A builder of handling lines supplies foundries and press shops, where parts of up to 220 kg are lifted from one machine to the next. It needs a floor-mounted six-axis robot arm for this work. The same arm must draw visitors at trade fairs, so each one comes with an oversized right hand on its tool flange. The hand is only looked at: it is rigid, grips nothing, and comes off when the arm goes to work.

The arm stands in a hall and must reach all round itself. Its wrist is hosed down. When power fails, it must hold its load in any pose. A separate cabinet, outside this job, holds the controller and feeds the arm with 400 V at its base. A fork truck moves the arm between sites.

| Target or limit | Value |
|---|---|
| Yearly volume | 300 |
| Payload at the tool flange | 220 kg |
| Reach, swivel axis to wrist centre | 2,660 mm |
| Speed, axes 1 to 6 | 120, 105, 110, 165, 150, 220 degrees/s |
| Swivel travel | ±180 degrees |
| Shoulder travel from upright | 50 degrees back, 70 forward |
| Elbow travel | 185 degrees in all |
| Wrist travel: roll, bend, twist | ±320, ±110, ±320 degrees |
| Repeatability at the flange | 0.1 mm |
| Tool interface | ISO 9409-1-160-6-M10 |
| Mass with hand | at most 1,450 kg |
| Base with lifting points | within 1,200 x 900 mm |
| Truck forks | 150 x 50 mm |
| Hand, flange to fingertips | at least 1 m |
| Wrist protection | IP67 |
| Hall temperature | 5 to 40 °C |

# The design

**What 220 kg asks of each axis**

The payload weighs 220 × 9.81 = 2,158 N. I split the reach into 300 mm from swivel to shoulder, 1,160 mm of lower arm, and a forearm 1,180 mm long that lies 220 mm above the elbow axis: 300 + 1,160 + √(1,180² + 220²) = 2,660 mm. The flange lies 200 mm beyond the wrist centre.

| Axis | Load, N m | Drive, rated / peak, N m |
|---|---|---|
| 1 swivel | 220 × 2.86² × 2.09 = 3,760, payload alone to full speed in 1 s; the arm's own inertia draws on the peak | 3,920 / 9,800 |
| 2 shoulder | about 5,100 in front, 8,600 over the back (estimates) | 9,000 / 17,900 |
| 3 elbow | 2,158 × 1.38 = 2,980, plus about 1,900 own weight | 4,900 / 12,250 |
| 4 roll, 5 bend | 2,158 × 0.2 = 432 | 1,285 / 3,675 and 1,225 / 3,060 |
| 6 twist | none with the load centred | 770 / 2,320 |

Each axis has a bought servomotor with brake and absolute encoder, and a bought cycloidal reducer. The reducers' own main bearings carry the links, so no joint needs a slewing ring. Axes 1 to 3 each have the same 10 kW motor, axes 4 and 5 one of 4 kW each; axis 6 has 2.5 kW.

**Where the drives go, and what helps the shoulder**

| Choice | Taken | Rejected, and why |
|---|---|---|
| Swivel | hollow reducer, motor 150 mm aside | Motor on the axis: it fills the centre, and the 54 mm harness would have to wrap round the outside. |
| Shoulder | gas spring, 26 to 52 kN | No spring: payload 5,480, elbow 1,450 and forearm about 3,800 N m make 10,730 before the lower arm's 331 kg counts. |
| | | Coil spring: for 52 kN at 800 MPa, within the 335 mm between the eyes, it needs 39.5 mm wire and a coil 355 mm thick. The spring's line lies only 73 mm outside the arm's hub. |
| Motors 5 and 6 | in the forearm and wrist | Behind the elbow: long nested shafts would take the cables' bore and need bevel gears. My choice costs axis 3 about 200 N m. |
| Bend drive | four spur gears over 400 mm | Motor on the bend axis: it stands 230 mm out of the fork. |

With the arm 80 degrees forward, the spring pushes about 46.6 kN at a lever of 194 mm and takes 9,000 N m off the drive. It is 96 mm thick.

**Iron near the floor, light alloy beyond the elbow**

The lower arm is a hollow iron beam with 12 mm walls. In aluminium the same section would bend 2.4 times as far (170 against 70 GPa). Beyond the elbow every kilogram loads axis 3, so those housings are aluminium.

| Pieces | Material | Process and what it asks |
|---|---|---|
| Base, turntable, lower arm, roll adapter, balancer eyes | ductile iron | sand-cast; as a rule 1.5 degrees of draft and 4 mm stock on milled faces |
| Elbow, forearm, bend housing | aluminium A356, T6 | sand-cast round cores, milled |
| Gear cover, cable cover, lid, hood | aluminium A356 | sand-cast, joint face down |
| Gears | 16MnCr5 | turned, hobbed, case-hardened, ground |
| Shafts, cable tubes, trunnion, tool flange | 42CrMo4 | turned; bearing seats and seal tracks ground |
| Clamps, brackets, lifting frames, connector plate | steel S235 | laser-cut, some bent |
| Swivel stop dog and lever | steel S355 | laser-cut |
| Palm | PA6 | rotation-moulded hollow |
| Cuff, back plate, thumb ball, finger pieces | ABS | injection-moulded |
| Hand's adapter, spine and palm flange | aluminium 6061-T6 | turned or sawn |
| Boot, bushes, hand bands | EPDM | pressed or cut from sheet |

**A full turn that still has an end**

A fixed stop would take its own width out of ±180 degrees. Instead a dog under the turntable tips a lever in the base through 58 degrees, from one pocket wall to the other. Axis 1 can then pass its full circle and stops just beyond it. Shoulder and elbow run onto polyurethane buffers.

**Cables through six moving axes**

The harness rises through a 78 mm tube in axis 1, arches over a guide beside motor 1 and runs inside the lower arm from a window to its head. Motors 1 to 3 draw 33 A each. A 10 mm² lead carries 75 A alone; at 40 °C and with six loaded leads in one bundle, 75 × 0.91 × 0.57 = 39 A.

Four leads pass axis 4 in a 33 mm bore and make four coils in the forearm. Round axis 5 the last two make two free turns that wind like a clock spring. The power lead's radius runs from 97 mm at −125 degrees to 68 mm at +125. The encoder lead's inner side comes down to 56.6 mm, outside the trunnion's collar, whose radius is 54 mm.

**Keeping water out of the wrist**

Covers and hood close on O-rings. The reducers bring output seals. On the fork's left, a lip seal runs on a hardened spacer beside the support bearing. A rubber bush with a hole for each lead closes the wrist's cable way at the elbow.

**A hand made of repeated pieces**

Five digits use six moulded shapes, 28 pieces in all, instead of five different fingers. An aluminium spine carries the palm. One screw, reached through the cuff, frees palm and spine; six M10 then free the adapter and leave the standard flange clear.

**Assembly and service**

1. Bolt reducer 1 to the turntable, then both to the base.
2. Fit motors 1 and 2 and the lower arm. Build the elbow on a bench and bolt it on.
3. Bolt on the forearm with its loom. Slide the bend housing into the fork; reducer 5 enters from the right, the trunnion from the left. The trunnion's bearing centres it before its screws are tightened.
4. Fit motor 5, the gears and their cover. Pin the balancer uncharged, then charge it. Clamp the leads, close the remaining covers and fit the hand last.

Gauge holes on every axis reset its zero. The encoder cells sit behind the connector plate and last 2 × 2,600 / 0.3 = 17,300 hours without mains.

**Verdicts**

| Target | Verdict |
|---|---|
| Payload | Not shown yet: the elbow's reducer is at its rating, and in the worst pose just over. Level, axis 3 holds about 4,880 of 4,900 N m. With the forearm 9 degrees below level the load's lever grows to 1,397 mm, which alone makes 4,917. The motor holds that without pause: 48 N m × ratio 159 × 0.85 = 6,487 N m. The reducer's 4,900 rates its life at mean torque, and it bears 12,250 at peaks. Its life must still be worked out from the line's lifting cycle, and if it's too short axis 3 needs a larger reducer; ten kilograms less takes off 137 N m. |
| Reach | Met: 2,660 mm |
| Speeds | Not shown yet under full load. All six motors turn fast enough; axis 2 is nearest its limit, 105 × 225 / 6 = 3,938 of 4,000 rpm. Its torque at that speed must still be read from the motor's curve, and if it's too low axis 2 needs a larger motor |
| Travel | Met: ±180; 60 back, 80 forward; 210; ±360, ±125, ±360 degrees |
| Repeatability | To be tested. Play of 0.24 mm in the swivel's spur gears is 0.17 mm at the flange, so points must be approached from one side. |
| Holding without power | Met by estimate. The shoulder is the tightest axis: its brake holds 72 × 225 = 16,200 N m, against 5,100 + 9,000 = 14,100 even with the gas lost |
| Tool interface | Met: six M10 on a 160 mm circle, 100 mm centring bore, 10 mm dowel |
| Mass | Met: 1,184 kg budgeted. The link estimates add up to 1,289 kg, so weigh the first arm. |
| Base | Met: 1,050 x 760 mm over the lifting frames |
| Forks | Met: windows 196 x 77 mm; the frames' strength is still to be worked out |
| Hand | Met: about 1.19 m |
| IP67 | To be tested |
| 5 to 40 °C | Leads met, 39 A against 33; motor heat to be tested, as is a cold start at 5 °C |
| 300 a year | Processes suit it; not costed |

Open before release:

- A load whose centre lies 200 mm ahead of the flange must stay below about 185 kg. A gripped part's centre does lie ahead, so the buyer must name it and the gripper's mass; 220 kg there needs a larger elbow reducer, and a larger shoulder drive too: over the back it makes about 8,600 + 2,158 × 0.2 = 9,032 N m.
- The shoulder has only 4% in hand over the back, by estimate. Work it out again with weighed links; past 9,000 N m it needs a larger drive.
- The hand's cuff passes the fork by an estimated 4 mm at full bend. Measure it on the first arm; if they can touch, the cuff must be made smaller.

The stops are a plain miss: they are meant for peak torque and a run-in at teaching speed, which no sum shows yet, but not for full-speed energy, which is left to soft limits and brakes. If those fail, the arm can break through and hit someone, so this need is missed. At full stretch and full speed the payload alone brings 220 × 2.86² × 2.09² / 2 = 3,930 J to the swivel's stop, about 2,420 J to the shoulder's and 790 J to the elbow's; the links and rotors add their own. If dog and lever gave way by 20 mm, the swivel's 3,930 J would still mean a mean push of 197 kN. Before release the stops of axes 1 to 3 must be made to catch 220 kg at full speed, and be tested at it. Still to be worked out are the whole energy on each axis, the give that takes it up, and the strength of dog, lever, pivot and lugs under that push; whether the swivel lever's pocket has room to absorb such a blow must still be checked. The model doesn't have these stronger stops yet.

design.py (build123d, millimetres) builds the pieces and their assembly, and ends with product, the parts list, where each made piece names the folder of its shop programs. Its other words: bodies: what moves as one, the first standing still; joins: how the copies of a body hold; joints: a tree, each at 0 in the pose drawn; stops: copies that meet at the end of a range; loops: pins that close a linkage; couples: gears, screws, belts and cables; followers: pushed along until they touch; cables: drawn only; order: each copy with the way it comes from, and how far; show: about six seconds of the product at work; stands: false if it is held, hung or bolted down; mounted: what a wall, door or bench holds; pushed: stays until it is moved on; yearly: how many are made in a year; spec: the ratings, loads, sizes and flows of such a product; drives: what moves each axis; tools: tool points with their payload; unit: two parts of one bought reducer or screw. Part 1 of 5:

FILE: design.py
"""Six-axis heavy robot arm (220 kg, 2660 mm) with a gas balancer and a rigid display hand.

Each link is drawn in its own frame: x along the link, y to the robot's left, the origin on the link's first axis
(forearm and bend housing: on the wrist centre; hand: on the tool flange's face)."""

import math
from bisect import bisect
from collections import namedtuple
from functools import cache
from itertools import accumulate

from build123d import *


# ---------------------------------------------------------------- axes and pose
SHOULDER_X, SHOULDER_Z = 300, 680
ARM_LENGTH = 1160
ELBOW_OFFSET = 220
FOREARM_LENGTH = 1180
FLANGE_X = 200
HEADING, ARM_RISE, FOREARM_RISE = -40, 142, 20  # from +x; the base faces -y
ROLL, BEND, TWIST = -16, 42, 14

# ---------------------------------------------------------------- shop sizes
DRAFT = 1.5
STOCK = 4  # on cast faces that are machined
LEAD = 0.8  # lead-in of bores and spigots
SLIP = 0.04  # off a spigot's diameter
TIGHT = 0.04  # on a pressed shaft's diameter, or off a bearing's seat
END_FLOAT = 0.3  # of the bearing that doesn't locate its shaft
BOND = 0.12  # glue line of the hand's pieces
PITCH = {3: 0.5, 4: 0.7, 5: 0.8, 6: 1, 8: 1.25, 10: 1.5, 12: 1.75, 16: 2, 24: 3}
TAP_DRILL = {3: 2.5, 4: 3.3, 5: 4.2, 6: 5, 8: 6.8, 10: 8.5, 12: 10.2, 16: 14, 24: 21}
CLEAR = {3: 3.4, 4: 4.5, 5: 5.5, 6: 6.6, 8: 9, 10: 11, 12: 13.5, 16: 17.5}
SINK = {6: 11, 8: 15, 10: 18, 12: 20, 16: 26}
CAP_HEAD = {3: (5.5, 2.5), 4: (7, 3), 5: (8.5, 4), 6: (10, 5), 8: (13, 6), 10: (16, 8), 12: (18, 10), 16: (24, 14)}  # ISO 4762: head, key
DRILL_POINT, LARGEST_DRILL = 140, 18  # larger holes have a flat bottom
JIG_POINT = 118  # of a twist drill whose cone is a seat
TOOLING_D = 6.8  # holes by which a casting is screwed to its fixture
PORT, PORT_PITCH = 10, 1  # DIN 906 plugs close the grease ports and the tooling holes in sealed rooms
GREASE_WAY = 8
ZERO_HOLE = (6, 10)  # a reamed hole on each side of every axis: the two pins of the mastering gauge enter both only at that axis's zero

# ---------------------------------------------------------------- bought drives
# Servomotors: origin on the flange face, the shaft along +z. bolts: count, pitch circle, thread. key: width, height over the shaft.
Motor = namedtuple("Motor", "side corner bolts pilot flange stator brake encoder cap shaft reach key screw rotor")
LARGE_MOTOR = Motor(176, 12, (4, 200, 12), 114.3, 20, 262, 72, 66, 104, 42, 110, (12, 3), 12, 96)
WRIST_MOTOR = Motor(130, 8, (4, 145, 8), 110, 12, 145, 50, 35, 84, 22, 50, (6, 2.5), 8, 66)
TWIST_MOTOR = Motor(100, 6, (4, 115, 6), 80, 10, 155, 62, 35, 72, 19, 45, (6, 2.5), 6, 50)
PILOT_H = 3
Plug = namedtuple("Plug", "thread d high reach")
LARGE_PLUG, SMALL_PLUG = Plug(32, 42, 56, 62), Plug(16, 22, 24, 24)
SOCKET_COLLAR, SOCKET_H = 3, 11

# Cycloidal reducers: origin on the output face, the body toward -z. front, back: depth of the case flange's two faces.
# pin: the radius of the dowel that clocks the carrier to its link.
Reducer = namedtuple("Reducer", "flange front back pilot proud length carrier case_bolts out_bolts input bore pin")
SWIVEL_REDUCER = Reducer(485, 30, 95, 400, 10, 125, 370, (24, 440, 12), (18, 300, 16), 150, 100, 150)
SHOULDER_REDUCER = Reducer(430, 22, 80, 366, 10, 162, 350, (24, 400, 12), (36, 320, 12), 62, 0, 147)
ELBOW_REDUCER = Reducer(325, 22, 60, 266, 10, 130, 250, (24, 297, 12), (18, 205, 16), 62, 0, 90)
ROLL_REDUCER = Reducer(320, 10, 85, 260, 7, 108, 236, (16, 292, 10), (12, 180, 12), 84, 41, 90)
BEND_REDUCER = Reducer(221, 49, 60, 186, 21, 68, 150, (12, 204, 8), (9, 116, 12), 40, 0, 58)
TWIST_REDUCER = Reducer(196, 16, 36, 148, 8, 70, 130, (12, 172, 8), (12, 80, 12), 32, 0, 57)
CARRIER_FLOOR, INPUT_NOSE, INPUT_GAP = 20, 23, 1  # depths below the output face; radial room round an input
DRAW_BOLT = {12: 40, 6: 20}  # thread: length
ROLL_CASE_SUNK, BEND_CARRIER_SUNK = 17, 22  # so deep that the screws hold by two diameters in the light alloy
BEND_CARRIER_SEALS = (90, 134)  # O-rings inside and outside the through bolts
SPIGOT, PILOT_L = 5, 16  # how deep each carrier sits in its link; how long a bore guides a long case

# ---------------------------------------------------------------- spur gears
SWIVEL_MODULE, SWIVEL_TEETH = 2.5, (22, 98)
WRIST_MODULE, ROLL_TEETH, BEND_TEETH = 2, (21, 79), (24, 58, 80, 100)
BACKLASH = 0.12
SWIVEL_MOTOR_ANGLE, ROLL_MOTOR_ANGLE = 168, 27
SWIVEL_CENTRES = SWIVEL_MODULE * sum(SWIVEL_TEETH) / 2
ROLL_CENTRES = WRIST_MODULE * sum(ROLL_TEETH) / 2
BEND_SHAFTS = [-WRIST_MODULE * sum(a + b for a, b in zip(BEND_TEETH[k:], BEND_TEETH[k + 1:])) / 2 for k in range(4)]

# ---------------------------------------------------------------- base
FOOT, FOOT_T, FOOT_R = 760, 30, 50
BASE_TOP, BASE_DECK = 230, 32
BASE_CONE = [(262, 20), (246, 115, 120), (205, 185, 80)]
BASE_WALL = 18
ANCHORS, ANCHOR_D = [(330, 335), (200, 335)], 26  # for M24, in each quarter
FOOT_PIN_X, FOOT_PIN_D, FOOT_TOOLING = 340, 20, (340, 90)
SPOUT_W, SPOUT_H, SPOUT_Y, SPOUT_Z, SPOUT_WALL = 300, 140, 290, 106, 18
PANEL_SCREWS = [(u, v) for v in (-60, 60) for u in (-132, 0, 132)]
SWIVEL_TUBE_D, SWIVEL_TUBE_BORE = 90, 78
LIFT_X, LIFT_Y, LIFT_FOOT, LIFT_BOLT_GAP = 325, 217, (100, 130), 90
LIFT_PAD_Z = FOOT_T + 2
BASE_CLAMP_AT, BASE_EARTH_U, BASE_RIB = (0, -30, 132), 72, (170, 110, 24)  # the rib looks at the connector plate: width, lower edge, thickness
DRAIN_R, BASE_NECK_R, BASE_NECK_Z = 120, 203, 212  # grease leaves reducer 1 at its lowest point, through the deck
# The stop of axis 1: a dog under the reducer's case tips a lever from one wall of its pocket to the other, which allows a little more than a full turn.
STOP_PAD, STOP_PAD_Y, STOP_PAD_Z = (184, 130), -277, 218
LEVER_AT, LEVER_L, LEVER_W, LEVER_T, LEVER_SWING = (0, -252, 150), 100, 36, 15, 29
LEVER_PIVOT, LEVER_PIVOT_HEAD = (16, 25, 12, 18), (24, 11, 8)  # ISO 7379: shoulder and its length, thread and its length; head, its height and key
LEVER_PIVOT_SUNK, LEVER_WALL = 9, 30  # the shoulder stands in a reamed seat, which takes the blow off the thread
DOG_RADII, DOG_SPAN, DOG_NOSE, DOG_T = (205, 241, 280), 28, 36, 20

# ---------------------------------------------------------------- turntable
DRUM_Z = BASE_TOP - SPIGOT + SWIVEL_REDUCER.back
DRUM_R, DRUM_EAVE, DRUM_CROWN, DRUM_EDGE = 247, 440, 476, 62
GEAR_ROOM_R, GEAR_ROOM_TOP, GEAR_ROOM_CROWN = 196, 430, 440
SWIVEL_MOTOR_Z = 520
SWIVEL_SEAL, SWIVEL_SEAL_Z = (SWIVEL_TUBE_D, 110, 12), 412  # DIN 3760
DRUM_PORTS, DRUM_PORT_Z = [(55, -152), (-15, 165)], 453
BARREL_Y = -45
# y, barrel radius, x of the column's front foot, x of its back
COLUMN_RIGHT = [(BARREL_Y - STOCK, 216, 208, 96), (0, 220, 214, 92)]
COLUMN_LEFT = [(0, 220, 214, 92), (45, 217, 208, 94), (90, 209, 191, 97), (130, 197, 166, 101), (168, 181, 131, 106)]
COLUMN_FOOT_Z, COLUMN_BACK_Z, COLUMN_EDGE = 352, 420, 14
COLUMN_POCKET = [(88, 400, 10), (215, 378, 10), (372, 482, 12), (200, 473, 120), (91, 580, 8)]
COLUMN_SIDE_POCKET = [(55, [(110, 400, 8), (205, 375, 8), (375, 490, 10), (110, 466, 8)]), (146, [(110, 400, 8), (165, 385, 8), (312, 500, 10), (110, 460, 8)])]
SHOULDER_MOTOR_Y, SHOULDER_WALL_Y = 80, 45
WELL_R, WELL_MOUTH = 146, (95, 590, 108)
COLUMN_BLEND, WELL_BLEND = 16, 25  # round the column's foot on the drum, and round the floor of the well
MOTOR_PORT_R = 112
BALANCER_PIVOT, BALANCER_BOSS_Y, BALANCER_BOSS_R = (-313, 483), -250, 62
OUTRIGGER_Y, OUTRIGGER_T, OUTRIGGER_ROOT = -129, 56, [(-185, 392, 45), (-40, 420, 45)]
BUFFER_R, BUFFER_Y, BUFFER_ANGLES, LUG_BACK_Y = 260, -80, (-21.5, 152), 14
SHOULDER_BUFFER, ELBOW_BUFFER, BUFFER_STUD = (46, 22), (36, 20), (10, 16)
DRUM_CLAMP_AT = (-30, -254, 380)
NIPPLE_AT, BARREL_ZERO_AT = (SHOULDER_X, 21, SHOULDER_Z + 219.5), (SHOULDER_X + 210, BARREL_Y + 15, SHOULDER_Z + 56)
BOOT_Z, BOOT_SPIGOT, BOOT_RIM, BOOT_H, BOOT_WALL = 471.7, 16, 53, 50, 4
GUIDE_AT, GUIDE_R, GUIDE_T, GUIDE_TABS, GUIDE_TAB = (-100, 848), 80, 4, (30, 60, 90, 120, 150), (24, 34)  # x and z of the arch; tab: width, height
GUIDE_FOOT, GUIDE_SCREWS, TIE_HOLE, TIE_W = (-40, 80, -370), [(0, -350), (60, -350)], (50, 10), 7.6  # from the middle of the arch

# ---------------------------------------------------------------- lower arm
ARM_PARTING = -210
# x, outer y, inner y, front z, rear z, the front facet's depth and width
ARM_ROWS = [(-40, -352, -108, -232, 150, 120, 30), (90, -360, -92, -254, 164, 86, 32), (230, -370, -66, -260, 102, 56, 36),
            (370, -379, -80, -256, 52, 34, 42), (480, -383, -102, -250, 33, 26, 44), (620, -383, -128, -240, 25, 24, 40),
            (780, -377, -153, -225, 36, 23, 34), (900, -367, -169, -209, 60, 22, 30), (1010, -355, -191, -190, 104, 22, 28),
            (1100, -345, -200, -173, 148, 22, 26), (1170, -338, -201, -164, 163, 22, 26), (1345, -325, -201, -150, 163, 22, 26)]
ARM_WALL, ARM_ROOM = 12, (110, 1015)
ARM_REAR_FACET = 24
HUB_R, HUB_OUT_Y, HUB_WEB, HUB_POCKET_R = 215, -213, 26, 134
SHOULDER_OUT_Y = BARREL_Y - SHOULDER_REDUCER.back
HUB_GROOVE = [(183, 0), (205, 0), (202, 52, 6), (186, 52, 6)]
ROOT_POCKET = [(28, -232, 8), (150, -240, 8), (170, -160, 8), (28, -208, 8)]
BALANCER_CRANK = (-15, -194)
BALANCER_ROOM = [(-300, -330, 30), (42, -330, 30), (360, 250, 30), (-300, 250, 30)]  # its rear end clears the balancer with the buffer crushed flat
BALANCER_ROOM_BLEND = 20  # where the beam rises from the hub
STOP_RELIEF = [(-300, -330), (280, -330), (215, -225, 14), (273, -134, 8), (214, -104, 6), (240, -16, 6), (305, -20, 8), (290, 260), (-300, 260)]
STOP_WALL_Y = -132  # the inside of the wall that carries the stop block
INNER_WINDOWS, OUTER_WINDOW = [(369, -78, -15), (875, -79, 15)], (425, -60, 0)  # x, z, slant
WINDOW_R, INNER_WINDOW_L, OUTER_WINDOW_L = 36, 108, 150
HEAD_R, HEAD_FACE_R, HEAD_POCKET_R, HEAD_FLOOR_Y = 171, 175, 124, -247
HEAD_BEVEL = [(1172, -340), (1335, -256)]
HEAD_SLOT = (1020, -15, 42)
ARM_CLAMP_AT = (303, -379, -48)
ARM_EARTH_AT = (ARM_LENGTH - 20, HEAD_FLOOR_Y, 0)
ARM_CLIP_AT = (1003, HEAD_FLOOR_Y - 16, 8)
ARM_BOSSES, ARM_BOSS_D = [(345, -383, -125), (558, -388, -156), (1006, -361, -117)], 24
HUB_ZERO_AT, HEAD_ZERO_AT, ZERO_PAD = (72, -112, -226), (970, -180, 0), (26, 60)
ELBOW_BLOCK_RADII, ELBOW_BLOCK_ANGLES, ELBOW_BLOCK_Y = (183, 228), (204, 234), -140

# ---------------------------------------------------------------- elbow
ELBOW_OUT_Y = -210
ELBOW_BARREL_Y = ELBOW_OUT_Y + ELBOW_REDUCER.back
ELBOW_BARREL_R, ELBOW_RIM_Y, ELBOW_MOTOR_Y, ELBOW_WALL_Y, SCOOP_R = 164, -26, -38, -73, 142
ELBOW_FRONT, ELBOW_PARTING = 268, 10
ELBOW_ROWS = [(-175, -128, 150, 104, 352, 5), (-80, -138, 158, 88, 372, 5), (40, -144, 162, 66, 391, 4.4), (150, -146, 166, 54, 396, 3.4),
              (225, -154, 164, 54, 389, 2.3), (ELBOW_FRONT + STOCK, -161, 161, 59, 381, 2)]
ELBOW_CHIN, CHIN_Y, CHIN_T = (215, 95, 45), -104, 30
LID_AT, LID_SLANT = (-102, 258), 16
LID_OUTLINE = [(-122, -128, 45), (150, -128, 30), (184, -70, 30), (184, 92, 24), (60, 106, 200), (-122, 96, 55)]
LID_OPENING = [(-92, -72, 25), (161, -72, 14), (161, 80, 14), (-92, 80, 40)]
LID_SCREWS = [(173, 0), (105, 90), (-25, 91), (-108, 0), (-60, -112), (100, -112)]
LID_H, LID_RIM, COVER_WALL = 24, 7, 5
BULGE, BULGE_Y = [(-190, 168, 20), (138, 168, 20), (152, 346, 20), (-190, 352, 20)], 188
BULGE_ROOM = [(-200, 185, 12), (125, 185, 12), (137, 335, 12), (-200, 335, 12)]
ELBOW_PADS, ELBOW_PAD_Y, ELBOW_PAD_GAP = [(202, 214), (202, 152)], 172, 56
ELBOW_PLUG_AT = (210, 292)
ROLL_MOTOR_X, ROLL_WALL_X, ROLL_ROOM_R = 130, 156, 126
ROLL_PORTS = [(-82, 12), (-82, -68), (8, -102), (8, -48)]
ROLL_ROOM = [(160, -128, 146, 76, 376, 3.2), (228, -132, 142, 78, 366, 2.3)]
ROLL_TUBE_D, ROLL_TUBE_BORE, ROLL_TUBE_WAY = 40, 33, 42  # way: the hole in the wall
ROLL_SEAL = (ROLL_TUBE_D, 52, 7)  # DIN 3760
ELBOW_WALL = 11
ELBOW_WINDOW = (45, 218, 96, 50)  # x, z, length, height
GLAND_AT, GLAND_THREAD = (178, 66, 50), (36, 1.5, 10)  # for the wrist's leads; thread: size, pitch, length
ELBOW_INLET, INLET_W = [(156, 64, 6), (200, 64, 6), (200, 98, 25), (152, 134, 20), (105, 134, 6), (134, 84, 6)], 42
ELBOW_CLIP_AT, COUPLER_CLIP_AT = (-43, -52, 218), (36, -70, 202)
TOP_PADS, TOP_PAD, CHEEK_BOSS_AT, PORT_BOSS = [(249, 398), (188, 403)], 28, (254, 126, 100), (30, 3)  # top pads: x, z
ELBOW_BUFFER_R, ELBOW_BUFFER_Y, ELBOW_BUFFER_ANGLES = 196, -156, (31, 137)
ELBOW_BRACKET_AT, BRACKET_GAP = (235, -168, 205), 36

# ---------------------------------------------------------------- forearm and wrist
ROLL_OUT_X = ELBOW_FRONT + ROLL_REDUCER.back - FOREARM_LENGTH
ADAPTER_D, ADAPTER_T = 314, 24
TUBE_START = ROLL_OUT_X - SPIGOT + ADAPTER_T
TUBE_FLANGE_R, TUBE_FLANGE_T, TUBE_BOLTS = 162, 34, (12, 290, 10)
TUBE_PROFILE = [(130, -768, 8), (125, -560, 14), (111, -548, 8), (118, -440)]  # radius, x
TUBE_ROOM = [(104, -785), (119, -755, 10), (115, -573, 20), (98, -555, 20), (98, -440)]
DOWEL_D, DOWEL_L = 10, 20
DOWEL_SLOT = (12, DOWEL_D + 0.03)  # length, width (F8 on the m6 dowel)
FORK_R, FORK_RIGHT, FORK_LEFT, FORK_GAP, FORK_ROOT = 131, -145, 150, 101, -295
FORK_LENGTH = -BEND_SHAFTS[0]
FORK_RIM, FORK_WALL = 21, 11
CHEEK_POCKET = [(-286, 8, 12), (-225, 8, 12), (-195, 34, 12), (-122, 34, 12), (-75, 102, 12), (-286, 102, 12)]
BEND_MOTOR_Y, FORK_TOOLING = -122, (60, 172)
CUFF_RELIEF = (-165, 105, 140, 31)  # a bevel on the cheeks' inner edges clears a wide tool at full bend: x, z of its foot, length, height
FORK_ZERO_AT, TILT_ZERO_AT, TILT_PAD_AT, TILT_PAD = (-40, 120, -131), (-40, 80, -100), (45, 0, -108), (50, 70)
TUBE_CLIP_AT, CHEEK_CLIP_AT = (-590, 0, 86), (-250, 124, -78)
COVER_SCREW_R = 121
COVER_SEAL_R, HOOD_SEAL = 114.5, (177, 147, 14)
GEAR_COVER_Y, GEAR_COVER_SKIRT, GEAR_COVER_TOP = -215, 24, (94, 50)
GEAR_ROOM_Y, GEAR_ROOM_RADII = -180, (110, 62)
CAP_D, CAP_T = (62, 90, 120, 160), 12
CABLE_COVER_H, CABLE_COVER_RIM = 25, 7
IDLER_BEARING, TRUNNION_BEARING = (20, 42, 12), (100, 140, 20)  # 6004 and 61920
IDLER_BORE = IDLER_BEARING[1] - 0.01  # K7
TRUNNION_BEARING_Y, TRUNNION_BORE, TRUNNION_BOLTS = 110, 44, (4, 76, 10)
TILT_HALF, TILT_BACK, TILT_NOSE, TILT_H, TILT_NECK_R = 96, -98, 88, 204, 97
TWIST_OUT_X = 170
TWIST_SEAT_X = TWIST_OUT_X - TWIST_REDUCER.back
TWIST_MOTOR_X, TILT_ROOM, TILT_ROOM_Y, TILT_CHANNEL = 78, (116, 140), 2, (83, 36)
NECK_PORT_X = 94
HOOD_L, HOOD_W, HOOD_H, HOOD_FLANGE, HOOD_SCREWS = 132, 180, 130, (184, 180, 8), (140, 160)

# ---------------------------------------------------------------- gears, shafts and tubes
GEAR_W, IDLER_W, ROLL_WHEEL_W, BREAK = 24, 22, 20, 0.5
SWIVEL_WHEEL_BORE, SWIVEL_WHEEL_BOLTS, SWIVEL_SLEEVE_END = 112, (6, 132, 8), 131
ROLL_WHEEL_BORE, ROLL_WHEEL_BOLTS, ROLL_WHEEL_RECESS, ROLL_SLEEVE_END = 50, (6, 68, 6), (110, 7), 172
LONG_PINION = {"sleeve": 62, "socket": 60, "floor": 8, "neck": 46, "teeth": (27, 57), "seat": 42}
PINION_HUB, PINION_START, PINION_END = 36, 5, 51
WASHER_D, WASHER_T = 36, 4
BEND_INPUT_D, BEND_KEY, BEND_WHEEL_Y = 30, (8, 3), -150
IDLER_SEAT, IDLER_COLLAR, IDLER_JOURNAL = 25, 30, IDLER_BEARING[0] + 0.01  # k5
KEY_ROOM, ROLL_TUBE_SEAT = 0.3, ROLL_REDUCER.bore + 1.5 * TIGHT
SWIVEL_TUBE_L, ROLL_TUBE_L, ROLL_TUBE_COLLAR = 240, 209, (46, 4)
O_CORD, O_GROOVE, O_CORNER = 2, (3, 1.6), 2.7  # squeezed 20%, in a groove or behind a chamfer
RUBBER_TIGHT = 0.3  # on the diameter of lip seals and sealing caps, DIN 3760
TUBE_WASHER = (10.5, 20, 2)  # ISO 7089, 300 HV
TRUNNION_COLLAR = (108, 5)
TRUNNION_SEAL = (120, TRUNNION_BEARING[1], 7.5)  # its lip faces the gap of the fork and runs on the spacer
SPACER_NOSE, SPACER_PLAY, SPACER_LEAD = 1, 0.1, (2.5, 5)  # the nose touches only the bearing's inner ring; lead-in for the lip: depth, length

# ---------------------------------------------------------------- tool flange, ISO 9409-1-160-6-M10
FLANGE_D, FLANGE_BOLTS, FLANGE_BORE, FLANGE_BORE_DEPTH = 200, (6, 160, 10), 100, 20

# ---------------------------------------------------------------- balancer
PIN_SHANK, PIN_COLLAR, EYE_BEARING, EYE_RING_W, EYE_BALL = (50, 60), (55, 18.5), (50, 75, 35), 28, 66  # spherical plain bearing GE 50, ISO 12240-1
EYE_R, EYE_W, EYE_REACH, EYE_BLOCK, EYE_NECK, EYE_THREAD = 62, 66, 135, (58, 94), 62, (24, 34)
PIN_JOURNAL = EYE_BEARING[0] + 0.01  # k6
EYE_CAP_D, EYE_CAP_T, EYE_CAP_SCREWS = 106, 12, (2, 28, 8)
BALANCER_Y = BALANCER_BOSS_Y - PIN_COLLAR[1] - EYE_BEARING[2] / 2
SPRING_D, SPRING_L, PLUNGER_D, SPRING_SPAN = 96, 332, 82, (605, 840)  # span: between the pins, closed and open

# ---------------------------------------------------------------- sheet metal and electrics
SLEEVE_D, LARGE_LEAD_D, EARTH_D = 54, 20, 6
BUSH_T, BUSH_SQUEEZE, BUSH_BORES = 20, 3, {"Base": 49, "Arm": 37, "Trunnion": 15}  # rubber round bundles of 50, 38 and 16
TRUNNION_BUSH_Y = TILT_HALF + 2  # deep in its bore, so that the leads have room to bend over it
CLIP_SIZES, CLIP_W, CLIP_WALL, CLIP_FOOT = (37, 20, 20, 15, 46), 15, 2.8, 2.2  # round bundles of 38, 21, 21 and 16, and round the four couplers
COUPLER_D, COUPLER_L = (21, 15), 68  # power, encoder
COIL_TURNS, COIL_PITCH = 4, 32  # of the leads behind axis 4
WRAP_TURNS, WRAP_R, WRAP_Y = 2, (80, 70), (138, 162)  # of the power and the encoder lead round axis 5, at the middle of its range
ROLL_BUSH_D, ROLL_BUSH_T, LEAD_SQUEEZE = ROLL_TUBE_WAY + 2, 8, 0.3
ROLL_BUSH_LEADS = [(3, -7, 10), (3, 7, 10), (-8.5, -5, 6), (-8.5, 5, 6)]  # place and diameter: power 5 and 6, encoders 5 and 6
Clamp = namedtuple("Clamp", "gap length wide high")  # gap: between its screws; wide, high: inside
ARM_CLAMP, CLAMP_W, CLAMP_T = Clamp(90, 110, SLEEVE_D + 2, SLEEVE_D - 6), 36, 3
BASE_CLAMP = Clamp(100, 120, 66, 60)
BRACKET_T, BRACKET_LEG, BRACKET_OUT, BRACKET_W, BRACKET_CLAMP = 5, (-16, 28), 116, 110, 94
LIFT_FRAME, LIFT_TOP, LIFT_BAR, LIFT_T, LIFT_FOOT_T = (244, 125), 233, 24, 20, 12
PANEL_T, CONNECTOR_U, CONNECTOR_CUT, CONNECTOR_HOLES = 4, (-105, -35, 35), (35, 62), (32, 83)  # size 10B bulkhead housings, 57 over their levers
MODULE_V = (20, 0, -20)  # where the leads of axes 1 to 3 leave their modules
GASKET_T, GASKET_SQUEEZE = 4, 1.2
BOARD, BOARD_U, BOARD_HOLES, BOARD_PLUG, STANDOFF_H = (64, 88, 1.6), 93, (56, 80), (-7, -33), 10
CELLS_V, HOLDER_PEG = (27, 9), (23.2, 6, 2.6)  # two holders for AA cells (IEC ER14505): their pegs' place and diameter
EARTH_AT, LUG_T = (0, -40), 1

# ---------------------------------------------------------------- display hand: a right hand, the palm toward -z, the thumb toward +y
HAND_PLATE_D, HAND_PLATE_T, HAND_PILOT, HAND_PLAY, CUFF_BOLTS = 248, 16, 6, 0.2, (4, 226, 6)
WIDE_WASHER = (6.4, 18, 1.6)  # ISO 7093
SPINE_D, SPINE_WALL, SPINE_L = 50, 3, 620
HAND_HUB_D, HAND_HUB_END, SPINE_SPIGOT, SPINE_NOSE = 76, 86, 60, 28
HAND_LOCK_X, HAND_LOCK_DIMPLE = 50, 5
PALM_FLANGE, PALM_HUB, PALM_BOLTS = (120, 6), (60, 122), (4, 96, 6)  # diameter and thickness; diameter and start
CROSS_PIN_X, CROSS_PIN_D = 134, 8
RIVET_NUT, RIVET_NUT_HEAD = (9, 16.5, 6.5), (13, 1.5)  # body, its length, length of thread
PALM_WALL, SHELL_WALL, SHELL_SLOPE = 4, 3.5, 0.01
SHELL_FILLET = 2  # where the walls of a moulding meet inside
CUFF_R, CUFF_FLUTES, CUFF_FLUTE = 142, 22, 7
CUFF_RIM_R, CUFF_RIM, CUFF_RUN_OUT = 134, 26, 12  # the plain rim lies level with the flutes' floors, so that it leaves the mould
WRIST_SLANT = 0.27
CUFF_TOP = (232, -168, 203, -148, 145, 2.3, 0, WRIST_SLANT)
BAND_W, BAND_PROUD = 38, 6
KNUCKLE_X, KNUCKLE_SLANT = 742, 0.11
PALM_ROWS = [(165, -138, 165, -124, 112, 2.3, 0), (240, -156, 190, -136, 126, 2.3, 0), (330, -172, 222, -130, 132, 2.5, 0.01), (430, -182, 252, -104, 122, 2.8, 0.03),
             (540, -184, 262, -76, 102, 3, 0.06), (650, -180, 268, -64, 78, 3.4, 0.09), (KNUCKLE_X, -174, 274, -61, 61, 4.5, KNUCKLE_SLANT)]
PALM_EDGE = 7
BACK_ROWS = [(328, -70, 120, -20, 116, 2.8), (352, -140, 190, -20, 160, 3.4), (430, -169, 234, -20, 182, 3.8), (560, -170, 246, -20, 180, 3.8),
             (650, -160, 244, -20, 152, 3.4), (692, -128, 220, -20, 112, 3), (710, -66, 166, -20, 56, 2.6)]
FINGER_D, SLEEVE_OD, FINGER_SOCKET, FINGER_SPIGOT = 101, 108.5, 100, 14
SEGMENT_L, SHORT_SEGMENT_L, KNUCKLE, ROOT = 98, 84, (42, 9), (17, 14)  # knuckle and root: length, bend
TIP_L, SHORT_TIP_L, ROOT_PEG = 195, 145, (24, 28)
FINGER_Y, FINGER_TURNS = (-114, -4, 106, 216), (16, 3, 0)  # little finger to index; how root and knuckles are turned
THUMB_AT, THUMB_WAY, THUMB_TURNS = (442, 302, -137), (0.94, 0.21, -0.26), (205, 65)
BALL_AT, BALL_AXIS, BALL_LEAN = (378, 160, -80), (0, 0.46, -0.89), 0.45
BALL_ROWS = [(-90, -145, 96, -124, 96, 2), (0, -101, 132, -120, 92, 2), (48, -77, 151, -116, 89, 2), (84, -50, 161, -102, 85, 2),
             (116, -12, 160, -78, 78, 2), (145, 34, 148, -44, 64, 2), (161, 80, 122, -4, 32, 2)]
BALL_TOP = 177
BALL_BEAD = (21, 44, 22)  # half width, half height, how far its middle is sunk
BUTTON_AT, BUTTON_WAY, BUTTON_D, BUTTON_H = (346, 304, -124), (-0.5, 0.82, -0.28), 96, 21


# ================================================================ modelling helpers
Flat = namedtuple("Flat", "on w h r band rise", defaults=(None, STOCK + 1))  # a milled face: a rounded rectangle, or a band along its rim
Bore = namedtuple("Bore", "on d depth core", defaults=(0,))  # core: the width of the opening that is there before
Step = namedtuple("Step", "on d rim rise")  # the back of a flange, cut from d out to its rim
Holes = namedtuple("Holes", "on points d depth kind sink rise fine point", defaults=("drill", None, 0, 0, DRILL_POINT))  # sink: (d, depth); rise: metal above the plane; fine: pitch; point: of the drill
Groove = namedtuple("Groove", "on w h r")  # for an O-ring, along a rounded rectangle
Slot = namedtuple("Slot", "on length d depth")  # with round ends, along the plane's x
SLOPE = math.tan(math.radians(DRAFT))


def facing(way, x=0, y=0, z=0):
    """The plane through a point that looks along "+x", "-y" and so on."""
    normal = [(way[1] == axis) * (1 if way[0] == "+" else -1) for axis in "xyz"]
    return Plane((x, y, z), x_dir=(0, 1, 0) if way[1] == "x" else (1, 0, 0), z_dir=normal)


def side(y):
    """The plane at y on which (u, v) are x and z; it looks to the robot's right."""
    return facing("-y", y=y)


def flipped(on):
    return Plane(on.origin, x_dir=on.x_dir, z_dir=-on.z_dir)


def moved_to(on, u, v, w=0):
    return Plane(on.from_local_coords((u, v, w)), x_dir=on.x_dir, z_dir=on.z_dir)


def polar(r, angle, u=0, v=0):
    return u + r * math.cos(math.radians(angle)), v + r * math.sin(math.radians(angle))


def circle_of(count, pcd, start=None):
    return [polar(pcd / 2, (180 / count if start is None else start) + 360 * k / count) for k in range(count)]


def grid_of(w, h):
    return [(a * w / 2, b * h / 2) for a, b in ((1, 1), (-1, 1), (-1, -1), (1, -1))]


def round_flat(on, d, band=None, rise=STOCK + 1):
    return Flat(on, d, d, d / 2, band, rise)


def belt(circles, grow=0):
    """The outline that runs anticlockwise round circles (u, v, r); a negative r is a hollow corner."""
    circles = [(Vector(u, v), r + grow) for u, v, r in circles]
    if len(circles) == 1:
        return Wire.make_circle(circles[0][1], Plane(circles[0][0]))
    runs, edges = [], []
    for (a, ra), (b, rb) in zip(circles, circles[1:] + circles[:1]):
        angle = math.atan2((b - a).Y, (b - a).X) - math.acos((ra - rb) / (b - a).length)
        out = Vector(math.cos(angle), math.sin(angle))
        runs.append((a + out * ra, b + out * rb))
    for (a, b), (c, _) in zip(runs, runs[1:] + runs[:1]):
        edges.append(Edge.make_line(a, b))
        if (c - b).length > 1e-6:
            edges.append(Edge.make_tangent_arc(b, b - a, c))
    return Wire(edges)


def corners(points):
    """The circles that round an anticlockwise polygon of (u, v) or (u, v, radius)."""
    circles = []
    for before, here, after in zip(points[-1:] + points[:-1], points, points[1:] + points[:1]):
        at, r = Vector(*here[:2]), here[2] if len(here) > 2 else 0
        a, b = (Vector(*before[:2]) - at).normalized(), (Vector(*after[:2]) - at).normalized()
        centre = at + (a + b) * (r / abs(a.cross(b).Z)) if r else at
        circles.append((centre.X, centre.Y, math.copysign(r, b.cross(a).Z)))
    return circles


def turned(profile, on=Plane.XY):
    """An anticlockwise profile of (r, z) or (r, z, radius), revolved about the plane's normal."""
    return on * Solid.revolve(Plane.XZ * Face(belt(corners(profile))), 360, Axis.Z)


def rod(on, d, start, end):
    return Solid.make_cylinder(d / 2, end - start, on.offset(start))


def prism(on, circles, height):
    return Solid.extrude(on * Face(belt(circles)), on.z_dir * height)


def oblong(w, h, r, u=0, v=0):
    """The circles of a rounded rectangle, a slot or a disc."""
    return list(dict.fromkeys((u + a, v + b, r) for a, b in grid_of(w - 2 * r, h - 2 * r)))


def pad(on, circles, up, down=0, edge=0, slope=SLOPE):
    """A boss that leaves the plane with draft, to one side or both, its far edges rounded."""
    heights = [-down] * bool(down) + [0, up]
    solid = Solid.make_loft([on.offset(h) * belt(circles, -slope * abs(h)) for h in heights], ruled=True)
    level = lambda e, h: all(abs(on.to_local_coords(e @ t).Z - h) < 1e-3 for t in (0, 0.5))
    return solid.fillet(edge, [e for e in solid.edges() if any(h and level(e, h) for h in heights)]) if edge else solid


def blend(boss, r):
    """Adds a boss to the part that is being built, with a fillet round its foot."""
    add(boss)
    fillet(edges(Select.NEW), r)


def even(rows, count):
    """Rows at even steps, on curves that pass through the given ones and never overshoot them."""
    steps = [math.hypot(b[0] - a[0], max(abs(v - u) for u, v in zip(a[1:5], b[1:5]))) for a, b in zip(rows, rows[1:])]
    rates = [[(v - u) / h for u, v in zip(a, b)] for a, b, h in zip(rows, rows[1:], steps)]
    slopes = [rates[0], *([2 * p * q / (p + q) if p * q > 0 else 0 for p, q in zip(a, b)] for a, b in zip(rates, rates[1:])), rates[-1]]
    out = []
    for i in range(count):
        s, k = i * sum(steps) / (count - 1), 0
        while k < len(steps) - 1 and s > steps[k]:
            s, k = s - steps[k], k + 1
        t, h = s / steps[k], steps[k]
        out.append([(1 + 2 * t) * (1 - t) ** 2 * a + t * (1 - t) ** 2 * h * p + t * t * (3 - 2 * t) * b + t * t * (t - 1) * h * q
                    for a, b, p, q in zip(rows[k], rows[k + 1], slopes[k], slopes[k + 1])])
    return out


def oval(x, y0, y1, z0, z1, n, skew_y=0, skew_z=0, waist=None, crown=0):
    """A smooth section across x. n: 2 is an ellipse, 6 nearly square; the skews slant its plane; a crown gives its top draft."""
    points, waist = [], (z0 + z1) / 2 if waist is None else waist
    for k in range(32):
        c, s = polar(1, 11.25 * k + 90)
        size = (abs(c) ** n + abs(s) ** n) ** (-1 / n)
        y, z = (y0 + y1) / 2 + (y1 - y0) / 2 * c * size, waist + (z1 - waist if s > 0 else waist - z0) * s * size
        points.append(Vector(x + skew_y * y + skew_z * z, y, z + crown * max(s, 0) * (0.5 - abs(c * size))))
    return Wire([Edge.make_spline(points, periodic=True, parameters=list(range(33)))])


def inset(rows, wall):
    """The rows of a body that lies one wall further in."""
    near = [(rows[max(k - 1, 0)], rows[min(k + 1, len(rows) - 1)]) for k in range(len(rows))]
    return [[r[0], *(r[i] + (wall if i % 2 else -wall) * math.hypot(1, (b[i] - a[i]) / (b[0] - a[0])) for i in range(1, 5)), *r[5:]]
            for r, (a, b) in zip(rows, near)]


def body(rows, wall=0, ends=(0, 0), count=12, section=oval):
    """A smooth solid along x through rows (x, y0, y1, z0, z1, ...); with a wall, the room inside it. ends moves its two ends inward."""
    rows = inset(even(rows, count), wall)
    for end, near, shift in ((0, 1, ends[0]), (-1, -2, -ends[1])):
        share = shift / (rows[near][0] - rows[end][0])
        rows[end] = [a + (b - a) * share for a, b in zip(rows[end][:5], rows[near])] + rows[end][5:]
    return Solid.make_loft([section(*r) for r in rows])


def drilled_depth(holes):
    """How deep the drill's full diameter goes: a tapped hole has three pitches of run-out."""
    return holes.depth + {"tap": 3 * PITCH.get(holes.d, holes.fine), "ream": 2}.get(holes.kind, 0)


def drill_size(holes):
    if holes.fine:
        return holes.d - holes.fine
    return TAP_DRILL[holes.d] if holes.kind == "tap" else holes.d - 0.15 * (holes.kind == "ream")


def swarf(cut):
    """The solids that one machining feature takes away."""
    if isinstance(cut, Flat):
        return [prism(cut.on, oblong(cut.w, cut.h, cut.r), cut.rise)]
    if isinstance(cut, Groove):
        outer, inner = [belt(oblong(cut.w, cut.h, cut.r), s * O_GROOVE[0] / 2) for s in (1, -1)]
        return [Solid.extrude(cut.on.offset(1) * Face(outer, [inner]), cut.on.z_dir * (-1 - O_GROOVE[1]))]
    r = cut.d / 2
    if isinstance(cut, Slot):
        return [prism(cut.on.offset(1), oblong(cut.length, cut.d, r), -1 - cut.depth)]
    if isinstance(cut, Step):
        return [turned([(r, 0), (cut.rim / 2 + 5, 0), (cut.rim / 2 + 5, cut.rise), (r, cut.rise)], cut.on)]
    if isinstance(cut, Bore):
        return [turned([(0, -cut.depth), (r, -cut.depth), (r, -LEAD), (r + LEAD + 0.2, 0.2), (0, 0.2)], cut.on)]
    core, deep, top = drill_size(cut) / 2, drilled_depth(cut), cut.rise + 1
    profile = [(0, -deep - core / math.tan(math.radians(cut.point / 2)) * (cut.d <= LARGEST_DRILL)), (core, -deep)]
    profile += [(core, -cut.depth), (r, -cut.depth)] * (core < r)
    profile += [(r, -cut.sink[1]), (cut.sink[0] / 2, -cut.sink[1]), (cut.sink[0] / 2, top)] if cut.sink else [(r, top)]
    hole = turned(profile + [(0, top)])
    return [moved_to(cut.on, *p) * hole for p in cut.points]


def machine(cuts):
    """Cuts faces and bores, then holes into the part that is being built."""
    for cut in cuts.values():
        if not isinstance(cut, Holes):
            add(swarf(cut), mode=Mode.SUBTRACT, clean=False)
    add([s for cut in cuts.values() if isinstance(cut, Holes) for s in swarf(cut)], mode=Mode.SUBTRACT, clean=False)


def bolt_circle(on, bolts, depth, kind="drill", sunk=None, rise=0):
    count, pcd, size = bolts
    return Holes(on, circle_of(count, pcd), size if kind == "tap" else CLEAR[size], depth, kind, None if sunk is None else (SINK[size], sunk), rise)


def ports(on, points, depth, rise=0):
    return Holes(on, points, PORT, depth, "tap", None, rise, PORT_PITCH)


def dowel_slot(on, at, centre=(0, 0)):
    """For a dowel that only clocks a piece: the slot points at the pilot or the dowel that centres it, so their distance may stray"""
    origin = on.from_local_coords(at)
    return Slot(Plane(origin, x_dir=origin - on.from_local_coords(centre), z_dir=on.z_dir), *DOWEL_SLOT, DOWEL_L / 2 + 1)


def carrier_dowel(on, g):
    return dowel_slot(on, (g.pin, 0))


def zero_hole(on):
    return Holes(on, [(0, 0)], *ZERO_HOLE, "gauge", rise=2)


def clip_screw(on):
    return Holes(on, [(0, 0)], 6, 16, "tap")


def motor_seat(name, on, motor, wall, rise=STOCK + 1):
    """Face, pilot bore and tapped holes for a servomotor."""
    return {f"{name} face": Flat(on, motor.side + 6, motor.side + 6, 25, rise=rise),
            f"{name} pilot": Bore(on, motor.pilot, wall, motor.pilot - 2 * STOCK),
            f"{name} screws": bolt_circle(on, motor.bolts, 2 * motor.bolts[2], "tap")}


# ================================================================ base
BASE_PANEL, BASE_RIB_FACE = facing("+y", 0, SPOUT_Y, SPOUT_Z), facing("+y", *BASE_CLAMP_AT)
LEVER_SEAT = Plane(LEVER_AT, x_dir=(1, 0, 0), z_dir=(0, -1, SLOPE))


@cache
def base_skin():
    with BuildPart() as skin:
        add(pad(facing("+z", z=-STOCK), oblong(FOOT, FOOT, FOOT_R), FOOT_T + STOCK, edge=5))
        blend(turned([(0, BASE_CONE[0][1]), *BASE_CONE, (BASE_CONE[-1][0] - 2, BASE_TOP + STOCK), (0, BASE_TOP + STOCK)]), 16)
        blend(pad(facing("+z", z=FOOT_T - 5), oblong(SPOUT_W + 12, 200, 8, 0, SPOUT_Y - 96), SPOUT_Z + SPOUT_H / 2 - FOOT_T + 8, edge=3), 6)
        add(pad(facing("+z", z=FOOT_T - 5), oblong(*STOP_PAD, 14, 0, STOP_PAD_Y + STOP_PAD[1] / 2), STOP_PAD_Z - FOOT_T + 5, edge=3))
        add(prism(LEVER_SEAT, [(*p, LEVER_W / 2) for p in ((0, 0), polar(LEVER_L, 90 - LEVER_SWING), polar(LEVER_L, 90 + LEVER_SWING))], 40), mode=Mode.SUBTRACT)
        for x, y in grid_of(2 * LIFT_X, 2 * LIFT_Y):
            add(pad(facing("+z", x, y, FOOT_T - 8), oblong(LIFT_FOOT[0] - 4, LIFT_FOOT[1], 16), LIFT_PAD_Z + STOCK - FOOT_T + 8))
        add(prism(facing("+y", 0, SPOUT_Y, FOOT_T + 102), oblong(400, 200, 1), 20), mode=Mode.SUBTRACT)
    return skin.part


@cache
def base_room():
    """The hollow under the deck and the way to the connector plate"""
    deck = BASE_TOP - BASE_DECK
    with BuildPart() as room:
        add(turned([(0, -60), (BASE_CONE[0][0] - BASE_WALL, -60), *[(p[0] - BASE_WALL, *p[1:]) for p in BASE_CONE[:2]],
                    (BASE_CONE[2][0] - BASE_WALL - 8, deck, 10), (0, deck)]))
        add(prism(side(-100), oblong(STOP_PAD[0] - 2 * BASE_WALL - 14, deck - 84, 12, 0, deck / 2 + 38), -LEVER_AT[1] - LEVER_WALL - 100))
        add(prism(facing("+y", 0, 100, SPOUT_Z), oblong(SPOUT_W - 2 * SPOUT_WALL, SPOUT_H - 2 * SPOUT_WALL, 16), SPOUT_Y - 60))
        width, edge, thick = BASE_RIB
        add(prism(facing("+z", 0, BASE_CLAMP_AT[1] - thick / 2, edge), oblong(width, thick, 4), deck - edge), mode=Mode.SUBTRACT)
        add(rod(Plane.XY, SWIVEL_TUBE_BORE, deck - 30, BASE_TOP + 50))
    return room.part

def base_cuts():
    top, foot = facing("+z", z=BASE_TOP), facing("+z", z=FOOT_T)
    lifts = grid_of(2 * LIFT_X, 2 * LIFT_Y)
    return {"sole": Flat(facing("-z"), FOOT + 10, FOOT + 10, 40, 215),
            "deck": round_flat(top, 420, 40),
            "carrier seat": Bore(top, SWIVEL_REDUCER.carrier, SPIGOT, SWIVEL_TUBE_BORE),
            "tube seat": Bore(top.offset(-SPIGOT), SWIVEL_TUBE_D, 22, SWIVEL_TUBE_BORE),
            **{f"lift pad {k + 1}": Flat(facing("+z", x, y, LIFT_PAD_Z), LIFT_FOOT[0] + 16, LIFT_FOOT[1] + 16, 25) for k, (x, y) in enumerate(lifts)},
            "carrier bolts": bolt_circle(facing("-z", z=BASE_TOP - BASE_DECK), SWIVEL_REDUCER.out_bolts, BASE_DECK, sunk=2),
            "lift bolts": Holes(facing("+z", z=LIFT_PAD_Z), [(x, y + s * LIFT_BOLT_GAP / 2) for x, y in lifts for s in (-1, 1)], 16, 21, "tap"),
            "anchors": Holes(foot, [p for x, y in ANCHORS for p in grid_of(2 * x, 2 * y)], ANCHOR_D, FOOT_T + 0.5, sink=(48, 2)),
            "pin holes": Holes(facing("-z"), [(-FOOT_PIN_X, 0), (FOOT_PIN_X, 0)], FOOT_PIN_D, 18, "ream"),
            "tooling holes": Holes(foot, grid_of(2 * FOOT_TOOLING[0], 2 * FOOT_TOOLING[1]), TOOLING_D, FOOT_T + STOCK + 1),
            "deck tooling holes": Holes(top, circle_of(4, 170), TOOLING_D, BASE_DECK + 1, rise=STOCK),
            "clamp screws": Holes(BASE_RIB_FACE, circle_of(2, BASE_CLAMP.gap, 0), 6, 15, "tap"),
            "earth": Holes(BASE_RIB_FACE, [(BASE_EARTH_U, 0)], 6, 12, "tap"),
            "carrier dowel": carrier_dowel(top.offset(-SPIGOT), SWIVEL_REDUCER),
            "drain": Holes(top.offset(-SPIGOT), [(-DRAIN_R, 0)], GREASE_WAY + 1, BASE_TOP - SPIGOT - BASE_NECK_Z + 5),
            "drain port": ports(facing("-x", -BASE_NECK_R, 0, BASE_NECK_Z), [(0, 0)], 12, 2),
            "drain way": Holes(facing("-x", 12 - BASE_NECK_R, 0, BASE_NECK_Z), [(0, 0)], GREASE_WAY, BASE_NECK_R - DRAIN_R - 12),
            "swivel zero": zero_hole(facing("+x", BASE_NECK_R, 0, BASE_NECK_Z)),
            "lever pivot": Holes(LEVER_SEAT, [(0, 0)], LEVER_PIVOT[2], LEVER_WALL + 5, "tap"),
            "lever pivot seat": Holes(LEVER_SEAT, [(0, 0)], LEVER_PIVOT[0], LEVER_PIVOT_SUNK, "gauge", point=JIG_POINT),
            "panel screws": Holes(BASE_PANEL, PANEL_SCREWS, 6, 15, "tap")}


def make_base():
    with BuildPart() as base:
        add(base_skin())
        add(base_room(), mode=Mode.SUBTRACT)
        machine(base_cuts())
    return base.part


# ================================================================ turntable
SWIVEL_MOTOR_AT = facing("+z", *polar(SWIVEL_CENTRES, SWIVEL_MOTOR_ANGLE), SWIVEL_MOTOR_Z)
SHOULDER_SEAT = facing("-y", SHOULDER_X, BARREL_Y, SHOULDER_Z)
SHOULDER_MOTOR_AT = facing("+y", SHOULDER_X, SHOULDER_MOTOR_Y, SHOULDER_Z)
GUIDE_SEAT = Plane((GUIDE_AT[0], SWIVEL_MOTOR_AT.origin.Y - LARGE_MOTOR.side / 2 - 2 - GUIDE_T, GUIDE_AT[1]), x_dir=(-1, 0, 0), z_dir=(0, 1, 0))


def buffer_seat(r, y, angle, turn, axis=(0, 0)):
    """The face of a stop lug; it looks along the way that the lower arm's stop block comes from."""
    (x, z), (nx, nz) = polar(r, angle, *axis), polar(1, angle + turn)
    return moved_to(Plane((x, 0, z), x_dir=(nx * SLOPE, 1, nz * SLOPE), z_dir=(nx, -SLOPE, nz)), y, 0)


def buffer_seats():
    return [buffer_seat(BUFFER_R, BUFFER_Y, angle, turn, (SHOULDER_X, SHOULDER_Z)) for angle, turn in zip(BUFFER_ANGLES, (90, -90))]


def stop_lug(r, angle, turn, axis=(0, 0)):
    """The outline of a stop lug: it stands out from the barrel and is braced behind."""
    points = [(r - 70, 0, 6), (r + 29, 0, 5), (r + 25, -38, 16), (r - 85, -105, 6)]
    return corners([(*polar(along, angle + turn, *polar(out, angle, *axis)), edge) for out, along, edge in points][::-1 if turn > 0 else 1])


def column(y, r, front, back):
    outline = belt([(SHOULDER_X, SHOULDER_Z, r), (back, COLUMN_BACK_Z, 30), (front, COLUMN_FOOT_Z, 28)])
    *flanks, barrel = outline.edges()
    return side(y) * Wire([*flanks, *[barrel.trim(k / 4, (k + 1) / 4) for k in range(4)]])


@cache
def turntable_skin():
    left = Solid.make_loft([column(*row) for row in COLUMN_LEFT])
    right = Solid.make_loft([column(*row) for row in COLUMN_RIGHT], ruled=True)
    motor = SWIVEL_MOTOR_AT.origin
    with BuildPart() as skin:
        add(left.fillet(COLUMN_EDGE, left.faces().sort_by(Axis.Y)[-1].edges()))
        add(right.fillet(COLUMN_EDGE, right.faces().sort_by(Axis.Y)[0].edges()))
        drum = [(0, DRUM_Z - STOCK), (DRUM_R, DRUM_Z - STOCK), (DRUM_R, DRUM_EAVE, DRUM_EDGE), (20, DRUM_CROWN), (0, DRUM_CROWN)]
        blend(turned(drum, Plane.XY.rotated((0, 0, 180))), COLUMN_BLEND)
        well = pad(side(200), [(SHOULDER_X, SHOULDER_Z, WELL_R + 6), WELL_MOUTH], 200 - SHOULDER_MOTOR_Y + STOCK, edge=WELL_BLEND, slope=0.06)
        add(well, mode=Mode.SUBTRACT)
        add(pad(SHOULDER_MOTOR_AT.offset(-2 * STOCK), oblong(LARGE_MOTOR.side + 2, LARGE_MOTOR.side + 2, 25), 3 * STOCK))
        half = LARGE_MOTOR.side / 2 + 2
        add(pad(side(0), oblong(2 * half + 4, 150, 8, motor.X, SWIVEL_MOTOR_Z + STOCK - 72), half - motor.Y, half + motor.Y, edge=3))
        add(pad(side(OUTRIGGER_Y), [(*BALANCER_PIVOT, BALANCER_BOSS_R + 4), *OUTRIGGER_ROOT], OUTRIGGER_T, edge=8))
        add(pad(side(OUTRIGGER_Y - 20), [(*BALANCER_PIVOT, BALANCER_BOSS_R - 8)], OUTRIGGER_Y - 20 - BALANCER_BOSS_Y + STOCK))
        for angle, turn in zip(BUFFER_ANGLES, (90, -90)):
            add(pad(side(0), stop_lug(BUFFER_R, angle, turn, (SHOULDER_X, SHOULDER_Z)), 28 - BUFFER_Y, LUG_BACK_Y, edge=3))
        add(pad(SHOULDER_SEAT.offset(STOCK), [(0, 0, SHOULDER_REDUCER.flange / 2 + 10)], 80, slope=-SLOPE), mode=Mode.SUBTRACT)
        x, y, z = DRUM_CLAMP_AT
        blend(pad(side(y + 60), oblong(40, ARM_CLAMP.length + 4, 10, x, z), 60, edge=2), 3)
    return skin.part


@cache
def turntable_room():
    """The gear rooms of axes 1 and 2 and the cable way"""
    boss = SWIVEL_SEAL[1] / 2 + 12
    with BuildPart() as room:
        add(turned([(0, DRUM_Z - 30), (GEAR_ROOM_R, DRUM_Z - 30), (GEAR_ROOM_R, DRUM_Z + 42, 6), (DRUM_R - 17, DRUM_Z + 46, 8),
                    (DRUM_R - 17, GEAR_ROOM_TOP - 6, 45), (boss, GEAR_ROOM_CROWN, 8), (boss, SWIVEL_SEAL_Z - STOCK),
                    (SWIVEL_TUBE_D / 2 + 3, SWIVEL_SEAL_Z - STOCK), (SWIVEL_TUBE_D / 2 + 3, SWIVEL_MOTOR_Z + 20), (0, SWIVEL_MOTOR_Z + 20)]))
        add(rod(SWIVEL_MOTOR_AT, LARGE_MOTOR.pilot - 2 * STOCK, -125, 30))
        add(prism(SWIVEL_MOTOR_AT.offset(-100), oblong(126, 140, 35, 6), 62))
        add(prism(side(60), corners(COLUMN_POCKET), 86))
        add(Solid.make_loft([side(y) * belt(corners(points)) for y, points in COLUMN_SIDE_POCKET]))
        add(rod(SHOULDER_SEAT, SHOULDER_REDUCER.pilot - 2 * STOCK, BARREL_Y - SHOULDER_WALL_Y, 40))
        add(rod(SHOULDER_SEAT, SHOULDER_REDUCER.pilot + 5, BARREL_Y - SHOULDER_WALL_Y, -PILOT_L))
        add(rod(SHOULDER_MOTOR_AT, LARGE_MOTOR.pilot - 2 * STOCK, -50, 40))
        add(rod(SHOULDER_MOTOR_AT, LARGE_MOTOR.pilot + 5, -50, -PILOT_L))
        add(rod(moved_to(side(0), *BALANCER_PIVOT), PIN_SHANK[0] - 2 * STOCK, 100, 40 - BALANCER_BOSS_Y))
    return room.part


def turntable_cuts():
    under, pivot = facing("-z", z=DRUM_Z), facing("-y", BALANCER_PIVOT[0], BALANCER_BOSS_Y, BALANCER_PIVOT[1])
    seal = facing("-z", z=SWIVEL_SEAL_Z)
    return {"underside": round_flat(under, 2 * DRUM_R + 10, 63),
            "swivel pilot": Bore(under, SWIVEL_REDUCER.pilot, 34, 2 * GEAR_ROOM_R),
            "seal face": round_flat(seal, SWIVEL_SEAL[1] + 30, 40),
            "seal seat": Bore(seal, SWIVEL_SEAL[1], SWIVEL_SEAL[2], SWIVEL_TUBE_D + 6),
            "swivel bolts": bolt_circle(under, SWIVEL_REDUCER.case_bolts, 29, "tap"),
            **motor_seat("swivel motor", SWIVEL_MOTOR_AT, LARGE_MOTOR, 8),
            "swivel motor face": Flat(SWIVEL_MOTOR_AT, 200, 200, 25, 70, 2 * STOCK),
            "barrel face": round_flat(SHOULDER_SEAT, SHOULDER_REDUCER.flange + 16, 50),
            "shoulder pilot": Bore(SHOULDER_SEAT, SHOULDER_REDUCER.pilot, PILOT_L + 1, SHOULDER_REDUCER.pilot - 2 * STOCK),
            "shoulder bolts": bolt_circle(SHOULDER_SEAT, SHOULDER_REDUCER.case_bolts, 26, "tap"),
            **motor_seat("shoulder motor", SHOULDER_MOTOR_AT, LARGE_MOTOR, PILOT_L + 1),
            "pivot face": round_flat(pivot, 2 * BALANCER_BOSS_R),
            "pivot bore": Bore(pivot, PIN_SHANK[0], PIN_SHANK[1] + 2, PIN_SHANK[0] - 2 * STOCK),
            "drum ports": ports(facing("+z", z=DRUM_PORT_Z), DRUM_PORTS, 28, 3),
            "core vents": ports(facing("+z", z=DRUM_CROWN - 11), [polar(85, a) for a in (70, 102, -70, -102)], 32, 3),
            "barrel ports": ports(SHOULDER_MOTOR_AT.offset(-STOCK), circle_of(4, 2 * MOTOR_PORT_R, 0), 35),
            "clamp screws": Holes(facing("-y", *DRUM_CLAMP_AT), circle_of(2, ARM_CLAMP.gap), 6, 15, "tap"),
            "guide screws": Holes(flipped(GUIDE_SEAT.offset(GUIDE_T)), [(u, -v) for u, v in GUIDE_SCREWS], 8, 18, "tap"),
            "nipple port": ports(facing("+z", *NIPPLE_AT), [(0, 0)], 12),
            "grease way": Holes(facing("+z", *NIPPLE_AT).offset(-12), [(0, 0)], GREASE_WAY, 24),
            "swivel zero": zero_hole(facing("+y", 0, DRUM_R, DRUM_Z + 15)),
            "shoulder zero": zero_hole(facing("+x", *BARREL_ZERO_AT)),
            **{f"buffer {k + 1}": Holes(seat, [(0, 0)], 10, 20, "tap") for k, seat in enumerate(buffer_seats())}}


def make_turntable():
    with BuildPart() as turntable:
        add(turntable_skin())
        add(turntable_room(), mode=Mode.SUBTRACT)
        machine(turntable_cuts())
    return turntable.part


# ================================================================ lower arm
def arm_section(x, outer, inner, front, rear, facet_y, facet_z):
    """A box with a broad facet at the front and a small one behind; both flanks lean in from the parting."""
    parting = min(ARM_PARTING, inner - 8)
    lean = lambda y: SLOPE * abs(y - parting)
    edge = 3 + 0.1 * (inner - parting)
    points = [(inner, rear - lean(inner), edge), (parting, rear), (outer + ARM_REAR_FACET, rear - lean(outer + ARM_REAR_FACET), 14),
              (outer, rear - lean(outer) - ARM_REAR_FACET, 14), (outer, front + 2 * lean(outer) + facet_z, 8),
              (outer + facet_y, front + 2 * lean(outer + facet_y), 8), (parting, front), (inner, front + lean(inner), edge)]
    return facing("+x", x) * belt(corners(points))


def arm_window(x, z, slant, length):
    return [(*polar(s * (length / 2 - WINDOW_R), slant, x, z), WINDOW_R) for s in (-1, 1)]


def relief(points, floor, way, edge=0):
    """A drafted step that is cut from y = floor outward, to the left (way 1) or the right (-1); edge rounds its foot."""
    circles = corners([p if len(p) > 2 else (*p, 20) for p in points])
    step = Solid.make_loft([side(floor + way * h) * belt(circles, SLOPE * h) for h in (0, 190 if way < 0 else 70)], ruled=True)
    return step.fillet(edge, step.faces().sort_by(Axis.Y)[0 if way > 0 else -1].edges()) if edge else step
